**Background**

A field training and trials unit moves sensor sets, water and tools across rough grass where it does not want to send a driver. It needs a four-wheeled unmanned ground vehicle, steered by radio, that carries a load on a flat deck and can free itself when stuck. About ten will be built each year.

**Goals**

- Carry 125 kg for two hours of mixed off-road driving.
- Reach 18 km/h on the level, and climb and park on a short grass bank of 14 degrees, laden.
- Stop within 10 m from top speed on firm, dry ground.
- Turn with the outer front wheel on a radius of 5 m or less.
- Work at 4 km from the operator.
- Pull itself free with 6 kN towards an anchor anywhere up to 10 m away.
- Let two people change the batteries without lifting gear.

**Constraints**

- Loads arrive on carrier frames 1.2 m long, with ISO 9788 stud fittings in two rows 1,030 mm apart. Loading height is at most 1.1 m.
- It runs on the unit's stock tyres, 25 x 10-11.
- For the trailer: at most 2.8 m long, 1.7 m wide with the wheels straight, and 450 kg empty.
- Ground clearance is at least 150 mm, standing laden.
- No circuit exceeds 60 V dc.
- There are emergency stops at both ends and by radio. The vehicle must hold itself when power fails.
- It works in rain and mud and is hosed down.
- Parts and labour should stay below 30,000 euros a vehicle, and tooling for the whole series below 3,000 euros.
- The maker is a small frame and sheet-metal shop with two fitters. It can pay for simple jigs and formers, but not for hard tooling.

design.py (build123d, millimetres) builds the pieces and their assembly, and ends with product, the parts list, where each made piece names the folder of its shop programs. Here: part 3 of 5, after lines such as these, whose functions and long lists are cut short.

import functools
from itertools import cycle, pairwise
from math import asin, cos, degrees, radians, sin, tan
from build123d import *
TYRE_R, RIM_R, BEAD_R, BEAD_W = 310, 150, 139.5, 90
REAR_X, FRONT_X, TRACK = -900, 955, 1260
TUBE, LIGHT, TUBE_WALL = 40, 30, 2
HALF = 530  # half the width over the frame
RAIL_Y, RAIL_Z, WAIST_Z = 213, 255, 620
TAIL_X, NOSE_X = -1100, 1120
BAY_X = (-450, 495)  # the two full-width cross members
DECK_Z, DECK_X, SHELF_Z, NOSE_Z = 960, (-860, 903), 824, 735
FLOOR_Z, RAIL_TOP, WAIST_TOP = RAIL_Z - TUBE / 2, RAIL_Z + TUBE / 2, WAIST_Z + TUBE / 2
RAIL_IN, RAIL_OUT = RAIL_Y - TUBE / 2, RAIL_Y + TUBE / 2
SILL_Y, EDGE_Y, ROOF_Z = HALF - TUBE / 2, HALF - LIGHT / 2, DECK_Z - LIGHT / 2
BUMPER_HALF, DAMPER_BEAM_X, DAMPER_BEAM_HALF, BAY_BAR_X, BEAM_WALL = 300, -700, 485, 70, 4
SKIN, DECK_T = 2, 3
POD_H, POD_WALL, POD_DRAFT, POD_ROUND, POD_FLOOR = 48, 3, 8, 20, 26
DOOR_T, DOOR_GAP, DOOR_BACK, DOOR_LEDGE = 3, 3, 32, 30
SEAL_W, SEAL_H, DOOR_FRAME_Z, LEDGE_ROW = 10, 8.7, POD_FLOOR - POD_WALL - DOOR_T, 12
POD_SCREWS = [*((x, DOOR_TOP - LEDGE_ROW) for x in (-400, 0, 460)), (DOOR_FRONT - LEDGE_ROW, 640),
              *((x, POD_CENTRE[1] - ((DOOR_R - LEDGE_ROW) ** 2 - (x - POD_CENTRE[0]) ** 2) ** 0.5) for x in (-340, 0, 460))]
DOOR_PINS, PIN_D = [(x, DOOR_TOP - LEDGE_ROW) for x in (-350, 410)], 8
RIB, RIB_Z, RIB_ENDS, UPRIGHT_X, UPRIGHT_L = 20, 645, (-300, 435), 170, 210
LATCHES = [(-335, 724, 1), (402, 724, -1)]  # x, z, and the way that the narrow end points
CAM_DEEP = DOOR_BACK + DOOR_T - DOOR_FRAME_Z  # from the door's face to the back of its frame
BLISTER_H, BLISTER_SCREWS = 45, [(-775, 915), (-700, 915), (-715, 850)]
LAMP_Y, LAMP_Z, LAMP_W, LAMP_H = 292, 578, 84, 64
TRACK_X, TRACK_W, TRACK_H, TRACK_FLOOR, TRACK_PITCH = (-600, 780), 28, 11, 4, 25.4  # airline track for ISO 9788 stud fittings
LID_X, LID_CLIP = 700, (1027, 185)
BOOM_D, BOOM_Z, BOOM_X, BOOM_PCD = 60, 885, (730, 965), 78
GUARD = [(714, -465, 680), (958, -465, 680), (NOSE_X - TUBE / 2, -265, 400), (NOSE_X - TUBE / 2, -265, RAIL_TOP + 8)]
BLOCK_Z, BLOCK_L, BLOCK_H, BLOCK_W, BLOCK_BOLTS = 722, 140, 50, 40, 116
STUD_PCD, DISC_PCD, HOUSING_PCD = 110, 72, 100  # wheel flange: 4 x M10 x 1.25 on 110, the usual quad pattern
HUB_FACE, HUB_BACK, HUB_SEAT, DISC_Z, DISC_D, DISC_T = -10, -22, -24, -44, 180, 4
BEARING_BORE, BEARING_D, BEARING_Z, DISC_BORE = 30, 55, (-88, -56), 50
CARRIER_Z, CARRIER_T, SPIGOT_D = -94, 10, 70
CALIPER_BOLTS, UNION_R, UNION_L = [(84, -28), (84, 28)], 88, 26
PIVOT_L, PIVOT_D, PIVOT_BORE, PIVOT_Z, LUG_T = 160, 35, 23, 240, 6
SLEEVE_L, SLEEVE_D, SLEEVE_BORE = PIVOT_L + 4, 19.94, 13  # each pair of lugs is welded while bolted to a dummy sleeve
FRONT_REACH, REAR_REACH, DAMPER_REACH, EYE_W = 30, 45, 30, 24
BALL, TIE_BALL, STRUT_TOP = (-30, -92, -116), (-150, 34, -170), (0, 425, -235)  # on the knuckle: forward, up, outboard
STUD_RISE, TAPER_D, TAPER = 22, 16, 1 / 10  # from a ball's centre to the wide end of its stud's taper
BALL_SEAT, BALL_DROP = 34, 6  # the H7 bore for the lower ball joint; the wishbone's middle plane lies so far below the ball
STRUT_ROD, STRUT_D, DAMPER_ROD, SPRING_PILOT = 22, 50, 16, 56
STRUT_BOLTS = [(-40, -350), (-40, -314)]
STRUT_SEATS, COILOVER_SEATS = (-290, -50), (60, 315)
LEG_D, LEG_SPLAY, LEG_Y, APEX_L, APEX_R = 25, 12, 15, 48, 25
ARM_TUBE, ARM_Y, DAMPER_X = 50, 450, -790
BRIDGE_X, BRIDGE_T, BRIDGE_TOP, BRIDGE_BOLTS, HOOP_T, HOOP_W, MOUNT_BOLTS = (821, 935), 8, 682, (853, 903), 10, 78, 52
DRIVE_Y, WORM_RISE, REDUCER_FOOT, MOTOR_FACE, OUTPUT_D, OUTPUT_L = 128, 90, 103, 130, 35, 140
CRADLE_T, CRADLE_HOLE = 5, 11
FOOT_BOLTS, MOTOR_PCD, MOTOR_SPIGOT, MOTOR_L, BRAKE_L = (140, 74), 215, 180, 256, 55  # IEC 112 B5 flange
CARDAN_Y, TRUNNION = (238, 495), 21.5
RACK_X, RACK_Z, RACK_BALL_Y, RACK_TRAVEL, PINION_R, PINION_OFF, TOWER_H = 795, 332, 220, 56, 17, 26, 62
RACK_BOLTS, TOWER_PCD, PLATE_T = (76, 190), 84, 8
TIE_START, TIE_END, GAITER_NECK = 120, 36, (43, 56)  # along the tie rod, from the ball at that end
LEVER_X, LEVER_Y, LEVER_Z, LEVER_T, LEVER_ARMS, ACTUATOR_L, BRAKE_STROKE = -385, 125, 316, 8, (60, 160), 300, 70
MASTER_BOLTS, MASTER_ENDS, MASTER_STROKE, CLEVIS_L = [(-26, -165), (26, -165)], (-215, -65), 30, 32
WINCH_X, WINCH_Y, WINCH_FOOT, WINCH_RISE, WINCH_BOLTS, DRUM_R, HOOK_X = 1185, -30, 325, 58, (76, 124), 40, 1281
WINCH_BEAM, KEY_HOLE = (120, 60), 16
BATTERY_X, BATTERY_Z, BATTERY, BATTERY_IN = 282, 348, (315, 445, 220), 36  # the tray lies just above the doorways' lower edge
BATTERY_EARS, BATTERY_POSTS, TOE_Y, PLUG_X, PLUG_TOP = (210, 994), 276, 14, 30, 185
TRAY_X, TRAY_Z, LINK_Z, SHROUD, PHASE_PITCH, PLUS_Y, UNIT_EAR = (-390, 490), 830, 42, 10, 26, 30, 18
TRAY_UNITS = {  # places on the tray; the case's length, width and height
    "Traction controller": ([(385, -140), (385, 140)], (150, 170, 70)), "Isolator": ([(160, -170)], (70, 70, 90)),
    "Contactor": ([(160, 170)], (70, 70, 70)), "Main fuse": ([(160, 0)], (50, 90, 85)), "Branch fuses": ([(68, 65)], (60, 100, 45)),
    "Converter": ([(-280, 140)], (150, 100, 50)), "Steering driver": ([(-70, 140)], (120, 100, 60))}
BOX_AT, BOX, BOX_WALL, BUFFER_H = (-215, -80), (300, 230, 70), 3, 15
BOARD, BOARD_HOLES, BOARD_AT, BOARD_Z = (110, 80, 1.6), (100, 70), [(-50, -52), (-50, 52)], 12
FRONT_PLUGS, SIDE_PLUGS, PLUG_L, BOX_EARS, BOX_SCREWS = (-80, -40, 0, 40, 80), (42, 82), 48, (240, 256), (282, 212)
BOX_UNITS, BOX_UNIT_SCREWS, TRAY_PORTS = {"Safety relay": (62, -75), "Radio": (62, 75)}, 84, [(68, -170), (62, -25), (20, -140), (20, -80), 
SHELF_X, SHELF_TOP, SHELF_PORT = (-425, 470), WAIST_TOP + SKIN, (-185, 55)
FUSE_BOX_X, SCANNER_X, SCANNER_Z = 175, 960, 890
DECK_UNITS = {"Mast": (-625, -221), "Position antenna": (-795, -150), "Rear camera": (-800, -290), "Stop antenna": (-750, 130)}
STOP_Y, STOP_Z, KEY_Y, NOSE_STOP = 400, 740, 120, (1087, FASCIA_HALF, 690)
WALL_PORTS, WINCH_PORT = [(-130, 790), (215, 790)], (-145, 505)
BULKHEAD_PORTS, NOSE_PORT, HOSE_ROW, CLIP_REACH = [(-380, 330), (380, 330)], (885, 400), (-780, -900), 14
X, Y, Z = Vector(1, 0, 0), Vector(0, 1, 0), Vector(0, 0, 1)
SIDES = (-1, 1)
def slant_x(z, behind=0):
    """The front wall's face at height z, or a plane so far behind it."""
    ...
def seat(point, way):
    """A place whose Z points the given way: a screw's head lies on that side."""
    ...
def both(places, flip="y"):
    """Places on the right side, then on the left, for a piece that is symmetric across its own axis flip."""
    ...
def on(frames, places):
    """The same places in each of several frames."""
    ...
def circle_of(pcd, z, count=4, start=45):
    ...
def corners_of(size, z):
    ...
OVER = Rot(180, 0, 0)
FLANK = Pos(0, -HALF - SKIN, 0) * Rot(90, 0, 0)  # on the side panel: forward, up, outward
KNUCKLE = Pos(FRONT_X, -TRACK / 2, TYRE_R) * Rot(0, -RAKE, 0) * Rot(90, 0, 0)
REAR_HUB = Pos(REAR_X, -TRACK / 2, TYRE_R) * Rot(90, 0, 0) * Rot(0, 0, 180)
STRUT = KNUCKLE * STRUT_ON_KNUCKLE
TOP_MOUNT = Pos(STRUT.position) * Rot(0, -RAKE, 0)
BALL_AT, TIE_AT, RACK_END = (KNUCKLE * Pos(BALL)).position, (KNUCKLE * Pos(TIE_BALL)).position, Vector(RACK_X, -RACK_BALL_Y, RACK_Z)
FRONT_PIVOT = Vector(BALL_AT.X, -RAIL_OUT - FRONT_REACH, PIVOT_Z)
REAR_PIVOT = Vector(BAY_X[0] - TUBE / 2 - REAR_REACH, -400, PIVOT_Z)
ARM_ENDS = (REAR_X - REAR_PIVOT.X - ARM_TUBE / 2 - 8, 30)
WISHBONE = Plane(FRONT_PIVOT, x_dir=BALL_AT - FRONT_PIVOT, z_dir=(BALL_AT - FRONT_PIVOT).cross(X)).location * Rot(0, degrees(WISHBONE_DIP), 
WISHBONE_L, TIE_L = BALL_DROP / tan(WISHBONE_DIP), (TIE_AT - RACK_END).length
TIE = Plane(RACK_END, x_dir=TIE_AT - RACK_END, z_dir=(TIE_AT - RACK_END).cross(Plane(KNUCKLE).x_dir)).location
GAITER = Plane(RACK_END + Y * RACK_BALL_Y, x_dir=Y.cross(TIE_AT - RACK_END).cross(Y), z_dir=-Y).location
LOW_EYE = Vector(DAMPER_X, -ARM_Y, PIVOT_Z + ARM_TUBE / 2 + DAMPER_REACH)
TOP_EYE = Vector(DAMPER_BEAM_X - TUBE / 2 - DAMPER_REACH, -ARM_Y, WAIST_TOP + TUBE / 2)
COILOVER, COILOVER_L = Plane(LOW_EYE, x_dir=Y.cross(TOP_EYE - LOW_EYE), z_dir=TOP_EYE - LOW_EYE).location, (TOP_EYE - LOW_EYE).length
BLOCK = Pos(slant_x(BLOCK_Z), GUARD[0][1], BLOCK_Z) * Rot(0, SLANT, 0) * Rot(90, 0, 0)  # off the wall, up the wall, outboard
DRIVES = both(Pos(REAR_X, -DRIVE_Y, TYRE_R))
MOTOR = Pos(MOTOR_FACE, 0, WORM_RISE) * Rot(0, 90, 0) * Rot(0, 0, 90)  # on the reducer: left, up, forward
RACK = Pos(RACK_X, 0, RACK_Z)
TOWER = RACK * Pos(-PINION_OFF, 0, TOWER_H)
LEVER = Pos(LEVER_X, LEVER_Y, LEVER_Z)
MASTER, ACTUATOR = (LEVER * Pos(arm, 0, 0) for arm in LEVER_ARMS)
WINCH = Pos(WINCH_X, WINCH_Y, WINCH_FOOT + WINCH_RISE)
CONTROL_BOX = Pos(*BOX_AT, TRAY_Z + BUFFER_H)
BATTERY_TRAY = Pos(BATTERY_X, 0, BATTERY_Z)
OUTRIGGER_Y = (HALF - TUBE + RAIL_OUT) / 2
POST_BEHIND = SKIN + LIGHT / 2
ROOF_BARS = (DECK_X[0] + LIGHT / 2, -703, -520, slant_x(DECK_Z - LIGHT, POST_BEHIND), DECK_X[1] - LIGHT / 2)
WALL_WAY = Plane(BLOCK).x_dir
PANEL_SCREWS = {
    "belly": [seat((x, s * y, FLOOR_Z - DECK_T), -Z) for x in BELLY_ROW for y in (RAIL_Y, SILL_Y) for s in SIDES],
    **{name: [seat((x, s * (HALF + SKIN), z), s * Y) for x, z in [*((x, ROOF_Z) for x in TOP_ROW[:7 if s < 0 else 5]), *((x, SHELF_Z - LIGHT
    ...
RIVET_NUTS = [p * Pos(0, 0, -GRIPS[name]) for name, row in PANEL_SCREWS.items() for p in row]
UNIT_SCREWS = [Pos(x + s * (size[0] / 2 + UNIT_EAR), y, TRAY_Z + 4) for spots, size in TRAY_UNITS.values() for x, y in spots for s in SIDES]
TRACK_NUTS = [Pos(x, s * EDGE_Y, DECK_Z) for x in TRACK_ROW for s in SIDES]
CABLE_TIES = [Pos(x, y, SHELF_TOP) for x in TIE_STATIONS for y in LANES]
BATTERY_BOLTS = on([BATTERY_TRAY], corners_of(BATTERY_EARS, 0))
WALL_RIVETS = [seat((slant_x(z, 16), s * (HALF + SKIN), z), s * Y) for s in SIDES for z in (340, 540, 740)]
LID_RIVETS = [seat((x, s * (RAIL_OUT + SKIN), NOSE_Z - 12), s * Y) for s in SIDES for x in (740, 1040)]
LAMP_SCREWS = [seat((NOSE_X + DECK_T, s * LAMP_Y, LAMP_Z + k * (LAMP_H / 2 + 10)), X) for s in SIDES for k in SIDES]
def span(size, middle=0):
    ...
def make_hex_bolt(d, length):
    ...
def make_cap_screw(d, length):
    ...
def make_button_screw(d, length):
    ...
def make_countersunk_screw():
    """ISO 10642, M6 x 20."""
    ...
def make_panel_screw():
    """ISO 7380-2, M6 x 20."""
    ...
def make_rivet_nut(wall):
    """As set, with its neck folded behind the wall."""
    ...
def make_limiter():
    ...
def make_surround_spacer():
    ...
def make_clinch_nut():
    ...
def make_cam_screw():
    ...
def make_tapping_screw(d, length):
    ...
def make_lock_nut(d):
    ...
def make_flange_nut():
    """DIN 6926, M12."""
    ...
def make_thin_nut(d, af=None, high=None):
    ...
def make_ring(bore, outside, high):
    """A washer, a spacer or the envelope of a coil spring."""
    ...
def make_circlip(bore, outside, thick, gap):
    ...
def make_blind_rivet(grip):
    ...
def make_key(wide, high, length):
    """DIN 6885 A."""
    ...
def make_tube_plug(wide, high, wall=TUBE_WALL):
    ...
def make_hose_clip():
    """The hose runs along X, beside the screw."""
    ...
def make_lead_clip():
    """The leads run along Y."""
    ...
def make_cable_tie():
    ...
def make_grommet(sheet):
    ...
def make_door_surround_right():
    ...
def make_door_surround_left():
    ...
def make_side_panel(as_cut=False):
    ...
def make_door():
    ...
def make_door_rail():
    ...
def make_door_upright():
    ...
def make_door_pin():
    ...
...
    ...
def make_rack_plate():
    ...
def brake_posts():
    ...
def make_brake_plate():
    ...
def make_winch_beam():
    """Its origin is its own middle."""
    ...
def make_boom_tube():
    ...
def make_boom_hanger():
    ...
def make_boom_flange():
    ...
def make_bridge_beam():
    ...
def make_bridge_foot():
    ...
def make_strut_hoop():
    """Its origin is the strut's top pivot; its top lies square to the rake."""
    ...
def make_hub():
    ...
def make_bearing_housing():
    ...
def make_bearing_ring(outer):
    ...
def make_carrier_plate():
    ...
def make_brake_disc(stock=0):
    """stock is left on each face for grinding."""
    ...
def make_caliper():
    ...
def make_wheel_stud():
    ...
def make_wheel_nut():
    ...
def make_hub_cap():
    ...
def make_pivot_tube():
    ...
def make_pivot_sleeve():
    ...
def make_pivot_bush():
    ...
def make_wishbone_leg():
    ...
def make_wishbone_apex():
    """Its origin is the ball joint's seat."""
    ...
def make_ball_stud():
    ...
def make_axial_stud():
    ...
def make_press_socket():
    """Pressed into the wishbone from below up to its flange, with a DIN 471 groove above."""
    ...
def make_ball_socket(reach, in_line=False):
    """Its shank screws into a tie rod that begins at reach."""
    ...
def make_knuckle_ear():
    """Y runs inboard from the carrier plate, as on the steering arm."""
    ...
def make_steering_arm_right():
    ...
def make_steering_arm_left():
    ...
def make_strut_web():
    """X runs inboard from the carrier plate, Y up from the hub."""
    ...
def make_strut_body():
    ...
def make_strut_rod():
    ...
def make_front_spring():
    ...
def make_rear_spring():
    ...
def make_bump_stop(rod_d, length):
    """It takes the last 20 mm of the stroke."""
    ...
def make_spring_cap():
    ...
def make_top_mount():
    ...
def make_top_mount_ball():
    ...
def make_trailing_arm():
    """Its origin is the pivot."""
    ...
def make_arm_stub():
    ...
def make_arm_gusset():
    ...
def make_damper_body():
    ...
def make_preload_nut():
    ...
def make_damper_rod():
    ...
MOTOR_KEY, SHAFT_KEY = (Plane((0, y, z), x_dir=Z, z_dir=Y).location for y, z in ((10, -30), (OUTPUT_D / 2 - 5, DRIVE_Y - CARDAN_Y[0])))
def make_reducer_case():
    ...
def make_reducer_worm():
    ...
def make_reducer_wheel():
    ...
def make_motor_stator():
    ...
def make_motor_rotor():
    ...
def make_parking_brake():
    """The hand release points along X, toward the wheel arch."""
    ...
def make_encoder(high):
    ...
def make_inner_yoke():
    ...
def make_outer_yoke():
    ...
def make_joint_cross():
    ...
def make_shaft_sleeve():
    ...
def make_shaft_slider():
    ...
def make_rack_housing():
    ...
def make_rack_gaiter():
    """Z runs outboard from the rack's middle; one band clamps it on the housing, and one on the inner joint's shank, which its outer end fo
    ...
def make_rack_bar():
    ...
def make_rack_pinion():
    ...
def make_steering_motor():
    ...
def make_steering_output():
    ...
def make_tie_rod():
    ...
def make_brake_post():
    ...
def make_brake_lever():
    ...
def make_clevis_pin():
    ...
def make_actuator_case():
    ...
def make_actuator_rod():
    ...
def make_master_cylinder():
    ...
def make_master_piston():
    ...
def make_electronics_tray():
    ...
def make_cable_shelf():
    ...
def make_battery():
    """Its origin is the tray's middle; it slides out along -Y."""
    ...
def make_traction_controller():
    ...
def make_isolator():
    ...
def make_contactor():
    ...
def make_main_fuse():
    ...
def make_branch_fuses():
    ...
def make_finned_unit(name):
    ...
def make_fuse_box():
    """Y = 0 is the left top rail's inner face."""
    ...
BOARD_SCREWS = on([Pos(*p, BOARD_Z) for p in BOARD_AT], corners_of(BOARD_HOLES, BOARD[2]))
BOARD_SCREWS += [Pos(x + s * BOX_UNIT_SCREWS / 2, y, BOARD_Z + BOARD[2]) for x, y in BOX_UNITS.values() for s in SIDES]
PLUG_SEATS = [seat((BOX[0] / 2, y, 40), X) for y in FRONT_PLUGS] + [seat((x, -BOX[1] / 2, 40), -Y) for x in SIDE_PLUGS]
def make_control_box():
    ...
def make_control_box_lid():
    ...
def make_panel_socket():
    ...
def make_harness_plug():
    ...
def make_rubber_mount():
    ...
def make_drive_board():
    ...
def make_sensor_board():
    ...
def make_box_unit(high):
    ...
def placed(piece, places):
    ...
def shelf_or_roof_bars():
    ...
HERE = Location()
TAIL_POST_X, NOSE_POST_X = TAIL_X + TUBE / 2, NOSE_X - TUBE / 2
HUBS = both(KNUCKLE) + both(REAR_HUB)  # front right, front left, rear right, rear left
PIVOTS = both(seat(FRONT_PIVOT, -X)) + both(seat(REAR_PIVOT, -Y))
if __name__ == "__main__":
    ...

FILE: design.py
    STRUTS, COILOVERS, TIES, WISHBONES, FLANKS = both(STRUT, "x"), both(COILOVER), both(TIE), both(WISHBONE), both(FLANK, "x")
    UP_KNUCKLE = Rot(-90, 0, 0)
    BALL_STUDS, TIE_STUDS = (both(KNUCKLE * Pos(p) * UP_KNUCKLE) for p in (BALL, TIE_BALL))
    EYES = both(seat(p, -Y) for p in (TOP_EYE, LOW_EYE))
    INNER_JOINTS, OUTER_JOINTS = (both(Pos(REAR_X, -y, TYRE_R) * Rot(90, 0, 0), "x") for y in CARDAN_Y)
    MOTORS = on(DRIVES, MOTOR)
    POD_SEATS, WINCH_BEAM_AT = both(FLANK * Pos(p) for p in POD_SCREWS), Pos(NOSE_X + WINCH_BEAM[0] / 2, 0, WINCH_FOOT - WINCH_BEAM[1] / 2)
    LATCH_SEATS = both(FLANK * Pos(x, z, DOOR_BACK + DOOR_T) * Rot(0, 0, 90 - 90 * way) for x, z, way in LATCHES)
    ON_DECK = {name: Pos(*p, DECK_Z + DECK_T) for name, p in DECK_UNITS.items()}
    ON_TRAY = {name: [Pos(*p, TRAY_Z) for p in spots] for name, (spots, _) in TRAY_UNITS.items()}
    SCANNER, BOOM_END = Pos(SCANNER_X, HALF + SKIN - 50, SCANNER_Z), seat((BOOM_X[1], 0, BOOM_Z), X)
    TAIL_SEATS = [seat((TAIL_X - SKIN, y, STOP_Z), -X) for y in (-STOP_Y, STOP_Y, 0, KEY_Y)]
    NOSE_STOP_SEAT, ARMS, APEXES = seat(NOSE_STOP, Y), both(Pos(REAR_PIVOT.X, -ARM_Y, PIVOT_Z)), on(WISHBONES, Pos(WISHBONE_L, 0, 0))
    STEERING_ARMS = both(KNUCKLE * Pos(0, TIE_BALL[1] + STUD_RISE + CARRIER_T / 2, CARRIER_Z) * UP_KNUCKLE)
    WINCH_SWITCH, HOOK = Pos(NOSE_X, -RAIL_Y, 440), Pos(HOOK_X, WINCH_Y, WINCH_FOOT + WINCH_RISE - 16)
    STRUT_PINS = [Pos(0, y, z) * Rot(0, 90, 0) for y, z in STRUT_BOLTS]
    TUBE_ENDS = [seat((NOSE_POST_X, -BUMPER_HALF, RAIL_Z), -Y), Pos(NOSE_POST_X, -RAIL_Y, NOSE_Z),
                 *(seat((x + s * TUBE / 2, -SILL_Y, RAIL_Z), s * X) for x, s in zip(BAY_X, SIDES)), Pos(TAIL_POST_X, -RAIL_Y, FLOOR_Z) * OVER]
    m8_nut, m10_nut, m12_nut, stud, ring_nut = make_lock_nut(8), make_lock_nut(10), make_lock_nut(12), make_ball_stud(), make_thin_nut(22, 27, 4)

    assembly = Compound(children=[
        *placed(make_main_rail(), both(Pos(0, -RAIL_Y, RAIL_Z))),  # Main rail
        *placed(make_waist_rail(), both(Pos(0, -RAIL_Y, WAIST_Z))),  # Waist rail
        *placed(make_rail_tie(), [*(Pos(x, 0, RAIL_Z) for x in (TAIL_POST_X, *BAY_X, FRONT_PIVOT.X)), *(Pos(x, 0, WAIST_Z) for x in (TAIL_POST_X, *BAY_X)), Pos(NOSE_POST_X, 0, NOSE_Z - TUBE / 2)]),  # Rail tie
        *placed(make_outrigger(), both(Pos(x, -OUTRIGGER_Y, z) for x, z in ((BAY_X[0], RAIL_Z), (BAY_X[1], RAIL_Z), (BAY_X[0], WAIST_Z)))),  # Outrigger
        *placed(make_sill(), both(Pos(0, -SILL_Y, RAIL_Z))),  # Sill
        *placed(make_tail_post(), both(Pos(TAIL_POST_X, -RAIL_Y, 0))),  # Tail post
        *placed(make_bay_post(), both([Pos(BAY_X[1], -RAIL_Y, 0), Pos(BAY_X[0], -RAIL_Y - TUBE, 0)])),  # Bay post
        *placed(make_nose_post(), both(Pos(NOSE_POST_X, -RAIL_Y, 0))),  # Nose post
        *placed(make_door_post(), both(Pos(BAY_X[0], -SILL_Y, 0))),  # Door post
        Pos(NOSE_POST_X, 0, RAIL_Z) * make_bumper_beam(),  # Bumper beam-1
        Pos(DAMPER_BEAM_X, 0, TOP_EYE.Z) * make_damper_beam(),  # Damper beam-1
        *placed(make_top_rail(), both(Pos(0, -EDGE_Y, ROOF_Z))),  # Top rail
        *placed(make_roof_bar(), shelf_or_roof_bars()),  # Roof bar
        Pos(BAY_BAR_X, 0, ROOF_Z) * make_bay_bar(),  # Bay bar-1
        *placed(make_shelf_rail(), both(Pos(0, -EDGE_Y, SHELF_Z - LIGHT / 2))),  # Shelf rail
        *placed(make_short_post(), both(Pos(ROOF_BARS[0], -EDGE_Y, 0))),  # Short post
        *placed(make_slant_post(), both(BLOCK * Pos(-POST_BEHIND, 0, 0) * Rot(-90, 0, 0))),  # Slant post
        *placed(make_rail_sleeve(), both(Pos(x, -RAIL_Y, WAIST_TOP - TUBE) for x in BRIDGE_BOLTS)),  # Rail sleeve
        *placed(make_post_sleeve(), both(BLOCK * seat((-SKIN, s * BLOCK_BOLTS / 2, 0), -X) for s in SIDES)),  # Post sleeve
        *placed(make_bumper_sleeve(), both(Pos(*GUARD[-1][:2], FLOOR_Z))),  # Bumper sleeve
        *placed(make_wishbone_lug(), both((Pos(FRONT_PIVOT.X + s * (SLEEVE_L + LUG_T) / 2, -RAIL_OUT, RAIL_Z) * Rot(0, 0, -90) * Rot(90, 0, 0) for s in SIDES), "z")),  # Wishbone lug
        *placed(make_arm_lug(), both((Pos(BAY_X[0] - TUBE / 2, REAR_PIVOT.Y + s * (SLEEVE_L + LUG_T) / 2, RAIL_Z) * Rot(0, 0, 180) * Rot(90, 0, 0) for s in SIDES), "z")),  # Arm lug
        *placed(make_damper_lug(), both((Plane(eye, x_dir=way, z_dir=Y).location * Pos(-DAMPER_REACH, 0, s * (EYE_W + LUG_T) / 2) for eye, way in ((TOP_EYE, -X), (LOW_EYE, Z)) for s in SIDES), "z")),  # Damper lug
        Pos(REAR_X, 0, 0) * make_drive_cradle(),  # Drive cradle-1
        *placed(make_battery_post(), both(Pos(x, -y, 0) for y in (RAIL_Y, SILL_Y) for x in span(BATTERY_POSTS, BATTERY_X))),  # Battery post
        BATTERY_TRAY * make_battery_tray(),  # Battery tray-1
        BATTERY_TRAY * make_battery_keeper(),  # Battery keeper-1
        Pos(RACK_X, 0, RAIL_TOP) * make_rack_plate(),  # Rack plate-1
        Pos(LEVER_X, LEVER_Y, RAIL_TOP) * make_brake_plate(),  # Brake plate-1
        *placed(make_brake_post(), [Pos(LEVER_X + x, LEVER_Y + y, RAIL_TOP) for x, y in brake_posts()]),  # Brake post
        WINCH_BEAM_AT * make_winch_beam(),  # Winch beam-1
        *placed(make_tube_plug(*WINCH_BEAM, BEAM_WALL), both(WINCH_BEAM_AT * Pos(0, -RAIL_OUT, 0) * Rot(90, 0, 0))),  # Beam plug
        Pos(0, 0, BOOM_Z) * make_boom_tube(),  # Boom tube-1
        *placed(make_boom_hanger(), [Pos(x + s * (LIGHT + DECK_T) / 2, 0, BOOM_Z) * Plane.YZ.location for x, s in zip(ROOF_BARS[-2:], (1, -1))]),  # Boom hanger
        BOOM_END * make_boom_flange(),  # Boom flange-1
        *placed(make_tube_plug(TUBE, TUBE), both(TUBE_ENDS)),  # Tube plug
        *placed(make_tube_plug(TUBE, TUBE, BEAM_WALL), both(seat((DAMPER_BEAM_X, -DAMPER_BEAM_HALF, TOP_EYE.Z), -Y))),  # Damper beam plug
        *placed(make_tube_plug(LIGHT, LIGHT), both(seat((DECK_X[1], -EDGE_Y, ROOF_Z), X))),  # Rail plug

        *placed(make_bridge_beam(), [Pos(x + s * HOOP_T / 2, 0, 0) * Plane.YZ.location for x, s in zip(BRIDGE_X, SIDES)]),  # Bridge beam
        *placed(make_bridge_foot(), both(Pos(0, -RAIL_Y, WAIST_TOP))),  # Bridge foot
        *placed(make_strut_hoop(), both(Pos(STRUT.position))),  # Strut hoop
        *placed(make_cap_screw(8, 60), both(Pos(x, -RAIL_Y, WAIST_TOP + PLATE_T) for x in BRIDGE_BOLTS)),  # Bridge bolt
        *placed(m8_nut, both(Pos(x, -RAIL_Y, WAIST_TOP - TUBE) * OVER for x in BRIDGE_BOLTS)),  # Bridge nut
        HERE * make_guard_tube_right(),  # Guard tube right-1
        HERE * make_guard_tube_left(),  # Guard tube left-1
        *placed(make_guard_block(), both(BLOCK, "z")),  # Guard block
        *placed(make_guard_plug(), both(Pos(*GUARD[-1][:2], RAIL_TOP))),  # Guard plug
        *placed(make_hex_bolt(8, 45), both(BLOCK * seat((-SKIN - LIGHT, s * BLOCK_BOLTS / 2, 0), -X) for s in SIDES)),  # Guard bolt
        *placed(make_hex_bolt(12, 60), both(Pos(*GUARD[-1][:2], FLOOR_Z) * OVER)),  # Guard foot bolt

        *placed(make_pivot_tube(), PIVOTS),  # Pivot tube
        *placed(make_pivot_bush(), on(PIVOTS, [turn * Pos(0, 0, PIVOT_L / 2) for turn in (HERE, OVER)])),  # Pivot bush
        *placed(make_pivot_sleeve(), PIVOTS),  # Pivot sleeve
        *placed(make_hex_bolt(12, 200), on(PIVOTS, Pos(0, 0, SLEEVE_L / 2 + LUG_T))),  # Pivot bolt
        *placed(m12_nut, on(PIVOTS, OVER * Pos(0, 0, SLEEVE_L / 2 + LUG_T))),  # Pivot nut
        *placed(make_wishbone_leg(), on(WISHBONES, [turn * Pos(WISHBONE_L - APEX_L, LEG_Y, 0) * Rot(0, 0, 180 - LEG_SPLAY) for turn in (HERE, OVER)])),  # Wishbone leg
        *placed(make_wishbone_apex(), APEXES),  # Wishbone apex
        *placed(make_circlip(32.3, 40, 1.5, 4), on(APEXES, Pos(0, 0, LEG_D / 2))),  # Ball joint circlip
        *placed(make_press_socket(), on(APEXES, Pos(0, 0, BALL_DROP))),  # Ball joint socket
        *placed(stud, BALL_STUDS),  # Ball joint stud
        *placed(make_flange_nut(), on(BALL_STUDS + TIE_STUDS, Pos(0, 0, STUD_RISE + CARRIER_T))),  # Ball stud nut
        *placed(make_carrier_plate(), [p for hub in (KNUCKLE, REAR_HUB) for p in both(hub * Pos(0, 0, CARRIER_Z + CARRIER_T / 2), "z")]),  # Carrier plate
        *placed(make_knuckle_ear(), both(KNUCKLE * Pos(BALL[0], BALL[1] + STUD_RISE + CARRIER_T / 2, CARRIER_Z) * UP_KNUCKLE, "x")),  # Knuckle ear
        STEERING_ARMS[0] * make_steering_arm_right(),  # Steering arm right-1
        STEERING_ARMS[1] * make_steering_arm_left(),  # Steering arm left-1
        *placed(make_strut_web(), both(KNUCKLE * Pos(0, 0, CARRIER_Z) * Rot(0, 90, 0), "z")),  # Strut web
        *placed(make_strut_body(), STRUTS),  # Strut body
        *placed(make_strut_rod(), STRUTS),  # Strut rod
        *placed(make_hex_bolt(10, 35), on(STRUTS, on(STRUT_PINS, Pos(0, 0, CARRIER_T / 2 + 5)))),  # Strut bolt
        *placed(m10_nut, on(STRUTS, on(STRUT_PINS, OVER * Pos(0, 0, CARRIER_T / 2 + 5)))),  # Strut nut
        *placed(make_front_spring(), on(STRUTS, Pos(0, 0, STRUT_SEATS[0]))),  # Front spring
        *placed(make_bump_stop(STRUT_ROD, 46), on(STRUTS, Pos(0, 0, STRUT_SEATS[1] - 6))),  # Bump stop
        *placed(make_spring_cap(), STRUTS),  # Spring cap
        *placed(make_top_mount(), both(TOP_MOUNT)),  # Top mount
        *placed(make_top_mount_ball(), STRUTS),  # Top mount ball
        *placed(m12_nut, on(STRUTS, Pos(0, 0, 16))),  # Top nut
        *placed(make_button_screw(6, 16), on(both(TOP_MOUNT), [Pos(0, s * MOUNT_BOLTS / 2, 8 + HOOP_T) for s in SIDES])),  # Top mount screw

        *placed(make_trailing_arm(), ARMS),  # Trailing arm
        *placed(make_tube_plug(ARM_TUBE, ARM_TUBE, 3), on(ARMS, [seat((x, 0, 0), s * X) for x, s in zip(ARM_ENDS, SIDES)])),  # Arm plug
        *placed(make_arm_stub(), both(Pos(REAR_X, -ARM_Y - ARM_TUBE / 2, PIVOT_Z) * Rot(90, 0, 0), "x")),  # Arm stub
        *placed(make_arm_gusset(), both(Pos(REAR_PIVOT.X - PIVOT_D / 2, ARM_TUBE / 2 - ARM_Y, PIVOT_Z), "z")),  # Arm gusset
        *placed(make_hose_clip(), both((Plane(p.position, -X, Y).location for p in PANEL_SCREWS["hose right"]), "x")),  # Hose clip
        *placed(make_damper_body(), COILOVERS),  # Damper body
        *placed(make_damper_rod(), COILOVERS),  # Damper rod
        *placed(make_bump_stop(DAMPER_ROD, 42), on(COILOVERS, Pos(0, 0, COILOVER_SEATS[1] - 6))),  # Rear bump stop
        *placed(make_rear_spring(), on(COILOVERS, Pos(0, 0, COILOVER_SEATS[0]))),  # Rear spring
        *placed(make_preload_nut(), on(COILOVERS, Pos(0, 0, COILOVER_SEATS[0]))),  # Preload nut
        *placed(make_hex_bolt(10, 50), on(EYES, Pos(0, 0, EYE_W / 2 + LUG_T))),  # Damper bolt
        *placed(m10_nut, on(EYES, OVER * Pos(0, 0, EYE_W / 2 + LUG_T))),  # Damper nut

        *placed(make_bearing_housing(), HUBS),  # Bearing housing
        *placed(make_hex_bolt(10, 20), on(HUBS, on(circle_of(HOUSING_PCD, CARRIER_Z), OVER))),  # Carrier screw, thread lock
        *placed(make_hex_bolt(10, 25), on(HUBS, [Pos(*p, CARRIER_Z) * OVER for p in CALIPER_BOLTS])),  # Caliper screw, thread lock
        *placed(make_bearing_ring(True), HUBS),  # Hub bearing outer ring
        *placed(make_bearing_ring(False), HUBS),  # Hub bearing inner ring
        *placed(make_circlip(48, BEARING_D + 3, 2, 12), on(HUBS, Pos(0, 0, BEARING_Z[0] - 2))),  # Bearing circlip
        *placed(make_hub(), HUBS),  # Hub
        *placed(make_wheel_stud(), on(HUBS, circle_of(STUD_PCD, HUB_BACK, start=0))),  # Wheel stud
        *placed(make_brake_disc(), on(HUBS, Pos(0, 0, DISC_Z))),  # Brake disc
        *placed(make_hex_bolt(8, 16), on(HUBS, on(circle_of(DISC_PCD, DISC_Z), OVER))),  # Disc screw, thread lock
        *placed(make_caliper(), HUBS),  # Caliper
        *placed(make_ring(17, 40, 6), on(HUBS[:2], Pos(0, 0, BEARING_Z[0] - 6))),  # Stub washer
        *placed(make_hex_bolt(16, 100), on(HUBS[:2], Pos(0, 0, BEARING_Z[0] - 6) * OVER)),  # Stub bolt

        *placed(make_ring(17, 30, 3), on(HUBS, Pos(0, 0, HUB_SEAT))),  # Hub washer
        *placed(make_lock_nut(16), on(HUBS, Pos(0, 0, HUB_SEAT + 3))),  # Hub nut
        *placed(make_hub_cap(), HUBS),  # Hub cap
        *placed(make_rim(), HUBS),  # Rim
        *placed(make_front_tyre(), HUBS[:2]),  # Front tyre
        *placed(make_rear_tyre(), both(REAR_HUB, "z")),  # Rear tyre
        *placed(make_wheel_nut(), on(HUBS, circle_of(STUD_PCD, HUB_FACE + 4, start=0))),  # Wheel nut

        *placed(make_reducer_case(), DRIVES),  # Reducer case
        *placed(make_reducer_worm(), MOTORS),  # Reducer worm
        *placed(make_reducer_wheel(), on(DRIVES, Rot(90, 0, 0))),  # Reducer output
        *placed(make_motor_stator(), MOTORS),  # Traction motor stator
        *placed(make_motor_rotor(), MOTORS),  # Traction motor rotor
        *placed(make_parking_brake(), [motor * Pos(0, 0, MOTOR_L) * Rot(0, 0, 90 - 90 * s) for motor, s in zip(MOTORS, SIDES)]),  # Parking brake
        *placed(make_encoder(20), on(MOTORS, Pos(0, 0, MOTOR_L + BRAKE_L))),  # Motor encoder
        *placed(make_key(8, 7, 50), on(MOTORS, MOTOR_KEY)),  # Motor key
        *placed(make_key(10, 8, 100), on(INNER_JOINTS, SHAFT_KEY)),  # Output key
        *placed(make_hex_bolt(12, 45), on(MOTORS, on(circle_of(MOTOR_PCD, -16), OVER))),  # Motor bolt
        *placed(m12_nut, on(MOTORS, circle_of(MOTOR_PCD, 14))),  # Motor nut
        *placed(make_cap_screw(10, 20), on(DRIVES, on(corners_of(FOOT_BOLTS, -REDUCER_FOOT - CRADLE_T), OVER))),  # Reducer screw, thread lock
        *placed(make_inner_yoke(), INNER_JOINTS),  # Inner yoke
        *placed(make_joint_cross(), INNER_JOINTS + OUTER_JOINTS),  # Joint cross
        *placed(make_shaft_sleeve(), INNER_JOINTS),  # Half-shaft sleeve
        *placed(make_shaft_slider(), OUTER_JOINTS),  # Half-shaft slider
        *placed(make_outer_yoke(), OUTER_JOINTS),  # Outer yoke
        *placed(make_circlip(OUTPUT_D - 2, OUTPUT_D + 6, 1.5, 4), on(INNER_JOINTS, Pos(0, 0, DRIVE_Y - CARDAN_Y[0] - OUTPUT_L / 2 - 1.6))),  # Shaft circlip

        RACK * make_rack_housing(),  # Rack housing-1
        RACK * make_rack_bar(),  # Rack bar-1
        *placed(make_rack_gaiter(), both(GAITER)),  # Rack gaiter
        RACK * Pos(-PINION_OFF, 0, 0) * make_rack_pinion(),  # Rack pinion-1
        *placed(make_cap_screw(8, 20), on([RACK], corners_of(RACK_BOLTS, RAIL_TOP + PLATE_T + 10 - RACK_Z)) + [MASTER * Pos(*p, RAIL_TOP + PLATE_T + 10 - LEVER_Z) for p in MASTER_BOLTS]),  # Foot screw, thread lock
        TOWER * make_steering_motor(),  # Steering gearmotor-1
        TOWER * make_steering_output(),  # Steering gearmotor output-1
        TOWER * Pos(0, 0, 78) * make_encoder(28),  # Steering encoder-1
        *placed(make_hex_bolt(6, 16), on([TOWER], on(circle_of(TOWER_PCD, -8), OVER))),  # Gearmotor bolt, thread lock
        *placed(make_axial_stud(), both(seat(RACK_END, Y))),  # Inner joint stud
        *placed(make_ball_socket(TIE_START, in_line=True), TIES),  # Inner joint socket
        *placed(make_tie_rod(), TIES),  # Tie rod
        *placed(make_thin_nut(12), on(TIES, [seat((TIE_START, 0, 0), -X), seat((TIE_L - TIE_END, 0, 0), X)])),  # Tie rod jam nut
        *placed(make_ball_socket(TIE_END), on(TIES, Pos(TIE_L, 0, 0) * Rot(0, 0, 180))),  # Outer joint socket
        *placed(stud, TIE_STUDS),  # Outer joint stud

        LEVER * make_brake_lever(),  # Brake lever-1
        ACTUATOR * make_actuator_case(),  # Brake actuator-1
        ACTUATOR * make_actuator_rod(),  # Brake actuator rod-1
        MASTER * make_master_cylinder(),  # Master cylinder-1
        MASTER * make_master_piston(),  # Master piston-1
        *placed(make_clevis_pin(), [MASTER, ACTUATOR]),  # Clevis pin
        *placed(make_circlip(8, 16, 1, 6.5), [*(LEVER * Pos(*p, LEVER_T / 2 + 0.2) for p in brake_posts()), *on([MASTER, ACTUATOR], Pos(0, 0, -11.2))]),  # E-clip

        WINCH * make_winch_body(),  # Winch body-1
        WINCH * make_winch_drum(),  # Winch drum-1
        WINCH * make_winch_relay(),  # Winch relay-1
        WINCH * make_winch_fairlead(),  # Winch fairlead-1
        *placed(make_cap_screw(8, 20), on([WINCH], on(corners_of(WINCH_BOLTS, -WINCH_RISE - 6), OVER))),  # Foot screw, thread lock
        HOOK * make_winch_hook(),  # Winch hook-1
        HOOK * make_pull_strap(),  # Pull strap-1
        WINCH_SWITCH * make_winch_switch(),  # Winch switch-1
        WINCH_SWITCH * make_winch_switch_knob(),  # Winch switch knob-1
        WINCH_SWITCH * make_winch_switch_key(),  # Winch switch tag-1

        *placed(make_battery(), on([BATTERY_TRAY], [HERE, Rot(0, 0, 180)])),  # Battery
        *placed(make_cap_screw(8, 20), on(BATTERY_BOLTS, Pos(0, 0, 4))),  # Battery bolt
        *placed(make_thin_nut(8, 14, 6.5), on(BATTERY_BOLTS, OVER * Pos(0, 0, SKIN))),  # Battery nut
        HERE * make_cable_shelf(),  # Cable shelf-1
        *placed(make_cable_tie(), CABLE_TIES),  # Cable tie
        HERE * make_electronics_tray(),  # Electronics tray-1
        *placed(make_grommet(DECK_T), [Pos(*p, TRAY_Z) for p in TRAY_PORTS]),  # Tray grommet
        *placed(make_traction_controller(), ON_TRAY["Traction controller"]),  # Traction controller
        *placed(make_isolator(), ON_TRAY["Isolator"]),  # Isolator
        *placed(make_contactor(), ON_TRAY["Contactor"]),  # Contactor
        *placed(make_main_fuse(), ON_TRAY["Main fuse"]),  # Main fuse
        *placed(make_branch_fuses(), ON_TRAY["Branch fuses"]),  # Branch fuses
        *placed(make_clinch_nut(), on(UNIT_SCREWS, OVER * Pos(0, 0, 4 + DECK_T))),  # Clinch nut
        *placed(make_button_screw(6, 12), UNIT_SCREWS),  # Unit screw
        *placed(make_finned_unit("Converter"), ON_TRAY["Converter"]),  # Converter
        *placed(make_finned_unit("Steering driver"), ON_TRAY["Steering driver"]),  # Steering driver
        Pos(0, HALF - LIGHT, 0) * make_fuse_box(),  # Fuse box-1
        CONTROL_BOX * make_control_box(),  # Control box-1
        CONTROL_BOX * Pos(0, 0, BOX[2]) * make_control_box_lid(),  # Control box lid-1
        *placed(make_cap_screw(4, 12), on([CONTROL_BOX], corners_of(BOX_SCREWS, BOX[2] + 4))),  # Lid screw
        *placed(make_panel_socket(), on([CONTROL_BOX], PLUG_SEATS)),  # Panel socket
        *placed(make_thin_nut(20, 26, 5), on([CONTROL_BOX], on(PLUG_SEATS, OVER * Pos(0, 0, BOX_WALL)))),  # Panel socket nut
        *placed(make_harness_plug(), on([CONTROL_BOX], PLUG_SEATS)),  # Harness plug
        *placed(make_rubber_mount(), on([CONTROL_BOX], corners_of(BOX_EARS, -BUFFER_H))),  # Rubber mount
        *placed(make_lock_nut(6), on([CONTROL_BOX], on(corners_of(BOX_EARS, -BUFFER_H - DECK_T), OVER))),  # Mount nut
        *placed(make_button_screw(6, 10), on([CONTROL_BOX], corners_of(BOX_EARS, BOX_WALL))),  # Mount screw
        CONTROL_BOX * Pos(*BOARD_AT[0], BOARD_Z) * make_drive_board(),  # Drive board-1
        CONTROL_BOX * Pos(*BOARD_AT[1], BOARD_Z) * make_sensor_board(),  # Sensor board-1
        CONTROL_BOX * Pos(*BOX_UNITS["Safety relay"], BOARD_Z) * make_box_unit(45),  # Safety relay-1
        CONTROL_BOX * Pos(*BOX_UNITS["Radio"], BOARD_Z) * make_box_unit(25),  # Radio-1
        *placed(make_cap_screw(3, 8), on([CONTROL_BOX], BOARD_SCREWS)),  # Board screw

        *placed(make_side_panel(), [FLANK, Pos(0, 2 * HALF + SKIN, 0) * FLANK]),  # Side panel
        FLANKS[0] * make_door_surround_right(),  # Door surround right-1
        FLANKS[1] * make_door_surround_left(),  # Door surround left-1
        *placed(make_door_frame(), both(FLANK * Pos(0, 0, DOOR_FRAME_Z + DOOR_T / 2), "z")),  # Door frame
        *placed(make_surround_spacer(), POD_SEATS),  # Surround spacer
        *placed(make_limiter(), on(POD_SEATS, Pos(0, 0, POD_FLOOR))),  # Surround limiter
        *placed(make_button_screw(5, 16), on(POD_SEATS, Pos(0, 0, POD_FLOOR + 1))),  # Surround screw
        *placed(make_lock_nut(5), on(POD_SEATS, OVER * Pos(0, 0, SKIN))),  # Surround nut
        *placed(make_door(), both(FLANK * Pos(0, 0, DOOR_BACK + DOOR_T / 2), "z")),  # Door
        *placed(make_door_seal(), both(FLANK * Pos(0, 0, POD_FLOOR + SEAL_H / 2), "z")),  # Door seal
        *placed(make_door_rail(), both(FLANK * Pos(0, RIB_Z, DOOR_BACK - RIB / 2))),  # Door rail
        *placed(make_door_upright(), both(FLANK * Pos(UPRIGHT_X, RIB_Z + s * (RIB + UPRIGHT_L) / 2, DOOR_BACK - RIB / 2) for s in SIDES)),  # Door upright
        *placed(make_door_pin(), both(FLANK * Pos(*p, DOOR_BACK) for p in DOOR_PINS)),  # Door pin
        *placed(make_blind_rivet(4), WALL_RIVETS + LID_RIVETS),  # Panel rivet
        *placed(make_latch_housing(), LATCH_SEATS),  # Latch housing
        *placed(make_latch_handle(), LATCH_SEATS),  # Latch handle
        *placed(ring_nut, on(LATCH_SEATS, OVER * Pos(0, 0, DOOR_T)) + on(TAIL_SEATS, OVER * Pos(0, 0, SKIN)) + [NOSE_STOP_SEAT * OVER * Pos(0, 0, DECK_T)]),  # Panel nut
        *placed(make_latch_cam(), on(LATCH_SEATS, Pos(0, 0, -CAM_DEEP - DECK_T))),  # Latch cam
        *placed(make_cam_screw(), on(LATCH_SEATS, OVER * Pos(0, 0, CAM_DEEP + DECK_T))),  # Cam screw
        FLANKS[0] * make_blister_right(),  # Blister right-1
        FLANKS[1] * make_blister_left(),  # Blister left-1
        *placed(make_tapping_screw(4.2, 13), both(FLANK * Pos(*p, -SKIN) * OVER for p in BLISTER_SCREWS)),  # Blister screw
        HERE * make_front_wall(),  # Front wall-1
        *placed(make_nose_side(), both(Pos(0, -RAIL_OUT - SKIN / 2, 0) * Rot(90, 0, 0), "z")),  # Nose side
        HERE * make_nose_lid(),  # Nose lid-1
        Pos(*LID_CLIP, NOSE_Z + SKIN) * make_lead_clip(),  # Lead clip-1
        Pos(NOSE_X - TUBE, 0, 0) * make_nose_plate(),  # Nose plate-1
        HERE * make_fascia(),  # Fascia-1
        HERE * make_tail_panel(),  # Tail panel-1
        Pos(BAY_X[0] + TUBE / 2, 0, 0) * make_bulkhead(),  # Bulkhead-1
        *placed(make_grommet(SKIN), [*(seat((slant_x(z), y, z), WALL_WAY) for y, z in WALL_PORTS), *(seat((BAY_X[0] + TUBE / 2 + SKIN, y, z), X) for y, z in BULKHEAD_PORTS)]),  # Wall grommet
        *placed(make_grommet(SKIN), [*both(seat((NOSE_PORT[0], -RAIL_OUT - SKIN, NOSE_PORT[1]), -Y)), Pos(*SHELF_PORT, SHELF_TOP), seat((NOSE_X - TUBE, *WINCH_PORT), X)]),  # Wall grommet
        Pos(0, 0, FLOOR_Z - DECK_T) * make_belly_plate(),  # Belly plate-1
        Pos(0, 0, FLOOR_Z - DECK_T) * make_skid_plate(),  # Skid plate-1
        HERE * make_front_deck(),  # Front deck-1
        HERE * make_rear_deck(),  # Rear deck-1
        *placed(make_wear_strip(), both(Pos(0, -EDGE_Y, DECK_Z))),  # Wear strip
        *placed(make_deck_track(), both(Pos(0, -EDGE_Y, DECK_Z + DECK_T))),  # Lashing strip
        *placed(make_countersunk_screw(), on(TRACK_NUTS, Pos(0, 0, DECK_T + TRACK_FLOOR - 0.1))),  # Track screw, thread lock
        *placed(make_panel_screw(), [p for row in PANEL_SCREWS.values() for p in row]),  # Panel screw
        *placed(make_rivet_nut(TUBE_WALL), RIVET_NUTS[:-4] + TRACK_NUTS),  # Rivet nut
        *placed(make_rivet_nut(3), RIVET_NUTS[-4:]),  # Arm rivet nut

        *placed(make_headlamp(), both(Pos(NOSE_X, -LAMP_Y, LAMP_Z) * Plane.YZ.location, "x")),  # Headlamp
        *placed(make_button_screw(5, 12), LAMP_SCREWS),  # Lamp screw
        *placed(make_button_screw(5, 16), [SCANNER * seat((x, 50 + LUG_T, 45), Y) for x in (-25, 25)]),  # Scanner screw
        Pos(BOOM_X[1] + LUG_T, 0, BOOM_Z) * make_camera_box(),  # Front camera-1
        *placed(make_ring(6.4, 14, 26), on([BOOM_END], circle_of(BOOM_PCD, LUG_T))),  # Camera spacer
        *placed(make_hex_bolt(6, 40), on([BOOM_END], on(circle_of(BOOM_PCD, 0), OVER))),  # Camera bolt
        SCANNER * make_scanner(),  # Laser scanner-1
        SCANNER * make_scanner_window(),  # Scanner window-1
        Pos(0, HALF + SKIN + LUG_T, 0) * Rot(90, 0, 0) * make_scanner_bracket(),  # Corner bracket-1
        ON_DECK["Mast"] * make_mast(),  # Radio antenna-1
        ON_DECK["Position antenna"] * make_position_antenna(),  # Position antenna-1
        ON_DECK["Stop antenna"] * make_stop_antenna(),  # Stop antenna-1
        ON_DECK["Rear camera"] * make_rear_camera_foot(),  # Rear camera foot-1
        ON_DECK["Rear camera"] * make_rear_camera(),  # Rear camera-1
        *placed(make_ring(17, 50, 3), on(ON_DECK.values(), OVER * Pos(0, 0, DECK_T))),  # Deck washer
        *placed(make_thin_nut(16), on(ON_DECK.values(), OVER * Pos(0, 0, DECK_T + 3))),  # Deck nut
        *placed(make_stop_button(), TAIL_SEATS[:2] + [NOSE_STOP_SEAT]),  # Stop button
        TAIL_SEATS[2] * make_charging_socket(),  # Charging socket-1
        TAIL_SEATS[3] * make_key_switch(),  # Key switch-1
    ])

    # ======== Product

    def c(name, *numbers):
        return [f"{name}-{n}" for n in numbers or (1,)]

    def run(name, k, each):
        """The k-th run of so many copies, counted from 0."""
        return c(name, *range(k * each + 1, (k + 1) * each + 1))

    def nth(k, *names):
        return [f"{name}-{k + 1}" for name in names]

    def panel_screws(row, name="Panel screw"):
        before = sum(map(len, list(PANEL_SCREWS.values())[:list(PANEL_SCREWS).index(row)]))
        return c(name, *range(before + 1, before + len(PANEL_SCREWS[row]) + 1))

    def xyz(v):
        return [round(q, 4) for q in Vector(v)]

    def sided(v, k):
        """A point or way of the right side (k = 0), or its image on the left (k = 1)."""
        return Vector(Vector(v).X, Vector(v).Y * -SIDES[k], Vector(v).Z)

    def thread(d, pitch, places, length, male=False):
        return [{"male": male, "d": d, "pitch": pitch, "from": xyz(p.position), "to": xyz((p * Pos(0, 0, -length)).position)} for p in places]

    def made(material, finish, *names):
        return {name: {"folder": name.lower().replace(" ", "_"), "material": material, "finish": finish} for name in names}

    def bought(what, material, finish, grams, **more):
        return {"bought": what, "material": material, "finish": finish, "grams": grams, **more}

    GREEN, DECK_GREEN, BLACK, ZINC, ALU = "#88b59b paint", "#9db383 paint", "black paint", "zinc steel", "aluminium"
    S235, S355, AL = "mild steel S235", "structural steel S355", "aluminium 5052-H32"
    TRACTION = "induction brake motor IEC 112 B5, 48 V 4 kW 1400 rpm 27 N m, spring brake 40 N m with latching hand release, incremental encoder, IP66"
    REDUCER = "worm reducer size 90, 7.5:1, 320 N m, 550 N m peak, hollow shaft 35, double-lip seals"
    HALF_SHAFT = "telescopic half-shaft, two sealed universal joints, 400 N m, 25 degrees, 20 mm slip"
    RACK_UNIT = "quad steering rack and pinion unit, module 2, 17 teeth, travel 112, 4 kN"
    GEARMOTOR = "suppressed dc motor 48 V 250 W with worm gearbox 50:1, 30 rpm, 56 N m, with multi-turn absolute encoder, 0 to 5 V over two turns, IP66"
    ACTUATOR_UNIT = "electric linear actuator 48 V 120 W, 750 N, 80 mm/s, stroke 70, with potentiometer, IP66"
    WINCH_UNIT = "winch with suppressed dc motor 48 V 900 W, 11 kN, planetary gearbox 153:1 with brake, 12 m rope, roller fairlead, IP66"
    STRUT_UNIT, DAMPER_UNIT = "gas damper strut, rod 22, 118 stroke, with bump and rebound stops", "gas coil-over damper, eyes 10, 110 stroke, with bump and rebound stops"
    HUB_BEARING, MOUNT_UNIT = "sealed double-row angular contact ball bearing DAC 30 x 55 x 32", "flanged spherical plain bearing, bore 12"
    BALL_UNIT, INNER_UNIT, OUTER_UNIT = "sealed press-in ball joint 34, stud with 1:10 taper 16 and M12", "sealed axial ball joint M12 x 1.25", "sealed tie rod end M12 x 1.25, stud with 1:10 taper 16"
    LATCH_UNIT, MASTER_UNIT = "quarter-turn latch with teardrop handle, M22", "tandem brake master cylinder, bore 19, stroke 15 + 15, with reservoirs and return springs"
    SCANNER_UNIT, REAR_CAMERA, HOOK_UNIT, SWITCH_UNIT = "outdoor laser scanner 12 V 8 W, IP67", "video camera 12 V 2 W on its foot, IP67", "winch hook 15 kN with pull strap", "winch cut-off switch 48 V 50 A, IP67"

    # Every screw in metal that has no lock nut or serrated head is set with medium thread lock.
    pieces = {
        **made(S355, BLACK, "Main rail", "Waist rail", "Rail tie", "Outrigger", "Sill", "Tail post", "Bay post", "Nose post", "Bumper beam", "Damper beam", "Winch beam"),
        **made(S355, GREEN, "Door post", "Corner bracket"),
        **made(S235, BLACK, "Drive cradle", "Battery tray", "Battery keeper", "Battery post", "Rack plate", "Brake plate", "Brake post", "Guard tube right", "Guard tube left", "Guard block", "Guard plug", "Rail sleeve", "Post sleeve", "Bumper sleeve"),
        **made(S235, GREEN, "Top rail", "Roof bar", "Bay bar", "Shelf rail", "Short post", "Slant post", "Boom tube", "Boom hanger", "Boom flange"),
        **made(S355, BLACK, "Wishbone lug", "Arm lug", "Damper lug", "Bridge beam", "Bridge foot", "Strut hoop", "Pivot tube", "Wishbone leg", "Wishbone apex", "Carrier plate", "Knuckle ear", "Strut web",
               "Steering arm right", "Steering arm left", "Trailing arm", "Arm stub", "Arm gusset"),
        **made("alloy steel 42CrMo4", ZINC, "Hub"),
        **made("steel C45", ZINC, "Bearing housing", "Pivot sleeve", "Tie rod"),
        **made(S355, ZINC, "Brake lever"),
        **made("stainless steel 420", "stainless steel", "Brake disc"),
        **made("spring steel", BLACK, "Front spring", "Rear spring"),
        **made("aluminium 6061-T6", ALU, "Spring cap"),
        **made(AL, GREEN, "Side panel", "Door", "Front wall", "Nose side", "Nose lid", "Fascia", "Tail panel", "Bulkhead", "Door frame"),
        **made("aluminium 6063-T6", GREEN, "Door rail", "Door upright", "Door pin"),
        **made(AL, DECK_GREEN, "Front deck", "Rear deck"),
        **made(AL, BLACK, "Belly plate", "Skid plate", "Nose plate", "Electronics tray", "Cable shelf"),
        **made("acetal (POM)", "black plastic", "Wear strip"),
        **made("ASA", GREEN, "Door surround right", "Door surround left"),
        **made("PA12", "#76907c paint", "Blister right", "Blister left"),
        **made("FR4", "green plastic", "Drive board", "Sensor board"),

        "Front tyre": bought("tubeless quad tyre 25 x 10-11, knobbed", "rubber", "black rubber", 8500),
        "Rear tyre": bought("tubeless quad tyre 25 x 10-11, chevron", "rubber", "black rubber", 8800),
        "Rim": bought("pressed steel quad rim 11 x 7, 4 x 110, with valve", "steel", "#c4c4c6 paint", 3900),
        "Wheel stud": bought("knurled wheel stud M10 x 1.25", "steel", ZINC, 25, threads=thread(10, 1.25, [Pos(0, 0, 31)], 19, True)),
        "Wheel nut": bought("serrated flange wheel nut M10 x 1.25", "steel", "blackened steel", 14, threads=thread(10, 1.25, [Pos(0, 0, 12)], 12)),
        "Hub cap": bought("hub dust cap 42", "rubber", "#a39468 plastic", 8),
        "Lashing strip": bought("airline cargo track 28 x 11, pitch 25.4, 1380 long, countersunk for M6", "aluminium", "#d8bb98 paint", 620),
        "Hub bearing outer ring": bought(HUB_BEARING, "bearing steel", "steel", 180), "Hub bearing inner ring": bought(HUB_BEARING, "bearing steel", "steel", 120),
        "Bearing circlip": bought("bore circlip DIN 472 55 x 2", "spring steel", "blackened steel", 9, flexible=True),
        **{name: bought(f"shaft circlip DIN 471 {d} x 1.5", "spring steel", "blackened steel", 4, flexible=True) for name, d in (("Shaft circlip", OUTPUT_D), ("Ball joint circlip", BALL_SEAT))},
        "Caliper": bought("hydraulic brake caliper, two pistons of 30, with pads and hose union, for a disc 180 x 4", "aluminium", BLACK, 700, threads=thread(10, 1.5, [Pos(*p, CARRIER_Z + CARRIER_T) * OVER for p in CALIPER_BOLTS], 18)),
        "Pivot bush": bought("flanged plain bush 20 x 23 x 21.5, flange 30, plastic", "filled pa6 with solid lubricant", "dark grey plastic", 3.8),
        "Strut body": bought(STRUT_UNIT, "steel", BLACK, 1900), "Bump stop": bought(STRUT_UNIT, "rubber", "black rubber", 45), "Rear bump stop": bought(DAMPER_UNIT, "rubber", "black rubber", 35),
        "Strut rod": bought(STRUT_UNIT, "steel", "chrome", 1050, threads=thread(12, 1.75, [Pos(0, 0, 32)], 20, True)),
        "Top mount": bought(MOUNT_UNIT, "steel", ZINC, 110, threads=thread(6, 1, [Pos(0, s * MOUNT_BOLTS / 2, 8) for s in SIDES], 8)), "Top mount ball": bought(MOUNT_UNIT, "bearing steel", "chrome", 80),
        "Damper body": bought(DAMPER_UNIT, "steel", BLACK, 1000, threads=thread(50, 1.5, [Pos(0, 0, COILOVER_SEATS[0] + 25)], 49, True)), "Damper rod": bought(DAMPER_UNIT, "steel", "blackened steel", 600),
        "Preload nut": bought("self-locking slotted nut M50 x 1.5", "steel", ZINC, 140, threads=thread(50, 1.5, [HERE], 11)),
        "Ball joint socket": bought(BALL_UNIT, "steel", "blackened steel", 170),
        **{f"{end} joint socket": bought(unit, "steel", "blackened steel", grams, threads=thread(12, 1.25, [seat((reach + 18, 0, 0), X)], 32, True))
           for end, unit, reach, grams in (("Inner", INNER_UNIT, TIE_START, 250), ("Outer", OUTER_UNIT, TIE_END, 150))},
        **{f"{end} joint stud": bought(unit, "steel", ZINC, 100, threads=thread(12, 1.75, [Pos(0, 0, STUD_RISE + 30)], 21.5, True)) for end, unit in (("Ball", BALL_UNIT), ("Outer", OUTER_UNIT))},
        "Inner joint stud": bought(INNER_UNIT, "steel", ZINC, 90, threads=thread(12, 1.75, [Pos(0, 0, STUD_RISE + 26)], 26, True)),
        "Ball stud nut": bought("flange lock nut DIN 6926 M12, class 10", "steel", ZINC, 24, threads=thread(12, 1.75, [Pos(0, 0, 16)], 16)),

        "Traction motor stator": bought(TRACTION, "aluminium", "#66788a paint", 19000), "Traction motor rotor": bought(TRACTION, "steel", "steel", 8500),
        "Parking brake": bought(TRACTION, "steel", "blackened steel", 4000), "Motor encoder": bought(TRACTION, "aluminium", "black plastic", 200),
        "Reducer case": bought(REDUCER, "aluminium", "#66788a paint", 7600, threads=thread(10, 1.5, on(corners_of(FOOT_BOLTS, -REDUCER_FOOT), OVER), 20)),
        "Reducer worm": bought(REDUCER, "steel", "steel", 1600), "Reducer output": bought(REDUCER, "bronze", "brass", 3800),
        "Motor key": bought("parallel key DIN6885 A 8 x 7 x 50, steel C45", "steel", "steel", 21), "Output key": bought("parallel key DIN6885 A 10 x 8 x 100, steel C45", "steel", "steel", 61),
        "Inner yoke": bought(HALF_SHAFT, "steel", BLACK, 1350), "Joint cross": bought(HALF_SHAFT, "steel", "steel", 120), "Half-shaft sleeve": bought(HALF_SHAFT, "steel", BLACK, 900),
        "Half-shaft slider": bought(HALF_SHAFT, "steel", "blackened steel", 650), "Outer yoke": bought(HALF_SHAFT, "steel", BLACK, 600, threads=thread(16, 2, [Pos(0, 0, TRACK / 2 - CARDAN_Y[1] + 2)], 29, True)),

        "Rack housing": bought(RACK_UNIT, "aluminium", ALU, 1400), "Rack pinion": bought(RACK_UNIT, "steel", "steel", 450),
        "Rack gaiter": bought("steering rack gaiter, necks 40 and 14, 90 to 210 long, with its two band clamps", "rubber EPDM", "black rubber", 55),
        "Rack bar": bought(RACK_UNIT, "steel", "chrome", 1150, threads=thread(12, 1.75, [seat((0, s * (RACK_BALL_Y - STUD_RISE), 0), s * Y) for s in SIDES], 30)),
        "Steering gearmotor": bought(GEARMOTOR, "aluminium", BLACK, 4200, threads=thread(6, 1, on(circle_of(TOWER_PCD, 0), OVER), 11)),
        "Steering gearmotor output": bought(GEARMOTOR, "bronze", "brass", 650), "Steering encoder": bought(GEARMOTOR, "aluminium", ALU, 200),
        "Brake actuator": bought(ACTUATOR_UNIT, "aluminium", ALU, 1100), "Brake actuator rod": bought(ACTUATOR_UNIT, "stainless steel", "stainless steel", 250),
        "Master cylinder": bought(MASTER_UNIT, "aluminium", ALU, 400), "Master piston": bought(MASTER_UNIT, "steel", ZINC, 120),
        "Clevis pin": bought("grooved clevis pin 10 x 24", "steel", ZINC, 18), "E-clip": {"bought": "DIN6799 8", "flexible": True},

        "Winch body": bought(WINCH_UNIT, "aluminium", BLACK, 6000, threads=thread(8, 1.25, on(corners_of(WINCH_BOLTS, -WINCH_RISE), OVER), 20)),
        "Winch drum": bought(WINCH_UNIT, "steel", "steel", 1900), "Winch relay": bought(WINCH_UNIT, "ABS", "#aab6c8 plastic", 450), "Winch fairlead": bought(WINCH_UNIT, "steel", "chrome", 500),
        "Winch hook": bought(HOOK_UNIT, "steel", ZINC, 190), "Pull strap": bought(HOOK_UNIT, "fabric", "#d8281c plastic", 10),
        "Winch switch": bought(SWITCH_UNIT, "PA6", "black plastic", 110), "Winch switch knob": bought(SWITCH_UNIT, "PA6", "#e8c020 plastic", 15), "Winch switch tag": bought(SWITCH_UNIT, "PA6", "#d8281c plastic", 6),

        "Battery": bought("LiFePO4 battery module 51.2 V 100 Ah 200 A, with protection, fuse, thermistors, handles and plugs, IP65", "steel", "dark grey paint", 46000),
        "Traction controller": bought("induction motor controller 48 V 200 A, with precharge from its key input, enable input and brake output, IP65", "aluminium", BLACK, 2800),
        "Isolator": bought("battery isolator switch 48 V 500 A, IP66", "PA6", "#d8281c plastic", 550),
        "Contactor": bought("sealed main contactor 48 V 500 A, coil 12 V, with mirror contact", "PA6", "black plastic", 450),
        "Main fuse": bought("fuse 400 A 80 V in a sealed holder, IP66", "PA6", "#d8281c plastic", 250),
        "Branch fuses": bought("fuse block 80 V with minus bar and five fuses, 5, 10, 30, 40 and 50 A, IP66", "PA6", "black plastic", 280),
        "Converter": bought("dc converter 48 V to 12 V, 240 W, fused, with remote on, IP67", "aluminium", ALU, 950),
        "Steering driver": bought("two-channel dc motor driver 48 V 2 x 20 A, with current limit and override input, IP65", "aluminium", BLACK, 650),
        "Fuse box": bought("fuse box 12 V, eight ways, with lamp relay, IP66", "PC", "#b4b8c8 plastic", 450),
        "Control box": bought("die-cast enclosure 300 x 230 x 74, IP66, with gasket and vent", "aluminium", "dark grey paint", 1200,
                              threads=thread(3, 0.5, on(BOARD_SCREWS, Pos(0, 0, -BOARD[2])), 8) + thread(4, 0.7, corners_of(BOX_SCREWS, BOX[2]), 12)),
        "Control box lid": bought("lid 300 x 230 with gasket", "aluminium", "dark grey paint", 700),
        "Panel socket": bought("keyed circular panel connector M20, 19 poles and coaxial contacts, IP67", "PA6", "black plastic", 14, threads=thread(20, 1.5, [HERE], 9, True) + thread(20, 1.5, [Pos(0, 0, 18)], 13, True)),
        "Harness plug": bought("keyed circular cable plug with coupling ring M20 and strain relief, IP67", "PA6", "black plastic", 22, threads=thread(20, 1.5, [Pos(0, 0, 18)], 11)),
        "Panel socket nut": bought("lock nut M20 x 1.5", "PA6", "black plastic", 2, threads=thread(20, 1.5, [Pos(0, 0, 5)], 5)),
        "Lead clip": bought("self-adhesive cable saddle 26 x 20", "PA6", "white plastic", 2),
        "Battery nut": bought("weld nut DIN 929 M8", "steel", BLACK, 5, threads=thread(8, 1.25, [Pos(0, 0, 6.5)], 6.5)),
        "Cable tie": bought("black weatherproof cable tie 4.8 x 200", "PA6", "black plastic", 1.2, flexible=True),
        "Hose clip": bought("rubber-lined P-clip for a hose of 6, band 15, M6", "steel", ZINC, 9),
        "Rubber mount": bought("rubber buffer 20 x 15, M6 stud and M6 socket", "rubber", "black rubber", 16, threads=thread(6, 1, [HERE], 12, True) + thread(6, 1, [Pos(0, 0, BUFFER_H)], 8)),
        "Safety relay": bought("two-channel safety relay 12 V, with three instant and two delayed contacts, feedback loop and radio stop receiver", "PA6", "#e8c020 plastic", 180),
        "Radio": bought("data and video radio 12 V 6 W, 4 km, with antenna socket", "aluminium", ALU, 120),
        "Headlamp": bought("LED headlamp 12 V 15 W, IP67", "aluminium", "chrome", 450, threads=thread(5, 0.8, [Pos(0, s * (LAMP_H / 2 + 10)) for s in SIDES], 12)),
        "Front camera": bought("stereo camera and ultrasonic ranger 12 V 5 W, IP66", "aluminium", "#7f9a84 paint", 1300, threads=thread(6, 1, on([seat((26, 0, 0), -X)], circle_of(BOOM_PCD, 0)), 14)),
        "Laser scanner": bought(SCANNER_UNIT, "aluminium", "#bcc2d2 paint", 900, threads=thread(5, 0.8, [seat((x, 50, 45), Y) for x in (-25, 25)], 12)),
        "Scanner window": bought(SCANNER_UNIT, "PC", "#1c2433 plastic", 250),
        "Radio antenna": bought("glass-fibre rod antenna, M16 foot", "glass fibre", "white plastic", 150, threads=thread(16, 2, [HERE], 16, True)),
        "Stop antenna": bought("puck antenna 868 MHz, M16 foot, IP67", "ASA", "#c8d0e0 plastic", 130, threads=thread(16, 2, [HERE], 16, True)),
        "Position antenna": bought("satellite position receiver and weather sensor 12 V 1 W, M16 foot, IP66", "ASA", GREEN, 350, threads=thread(16, 2, [HERE], 16, True)),
        "Rear camera foot": bought(REAR_CAMERA, "aluminium", BLACK, 200, threads=thread(16, 2, [HERE], 16, True)), "Rear camera": bought(REAR_CAMERA, "aluminium", "white paint", 150),
        "Charging socket": bought("two-pole charging socket 60 V 40 A with pilot contact and cap, M22, IP67", "PA6", "black plastic", 45, threads=thread(22, 1.5, [HERE], 16, True)),
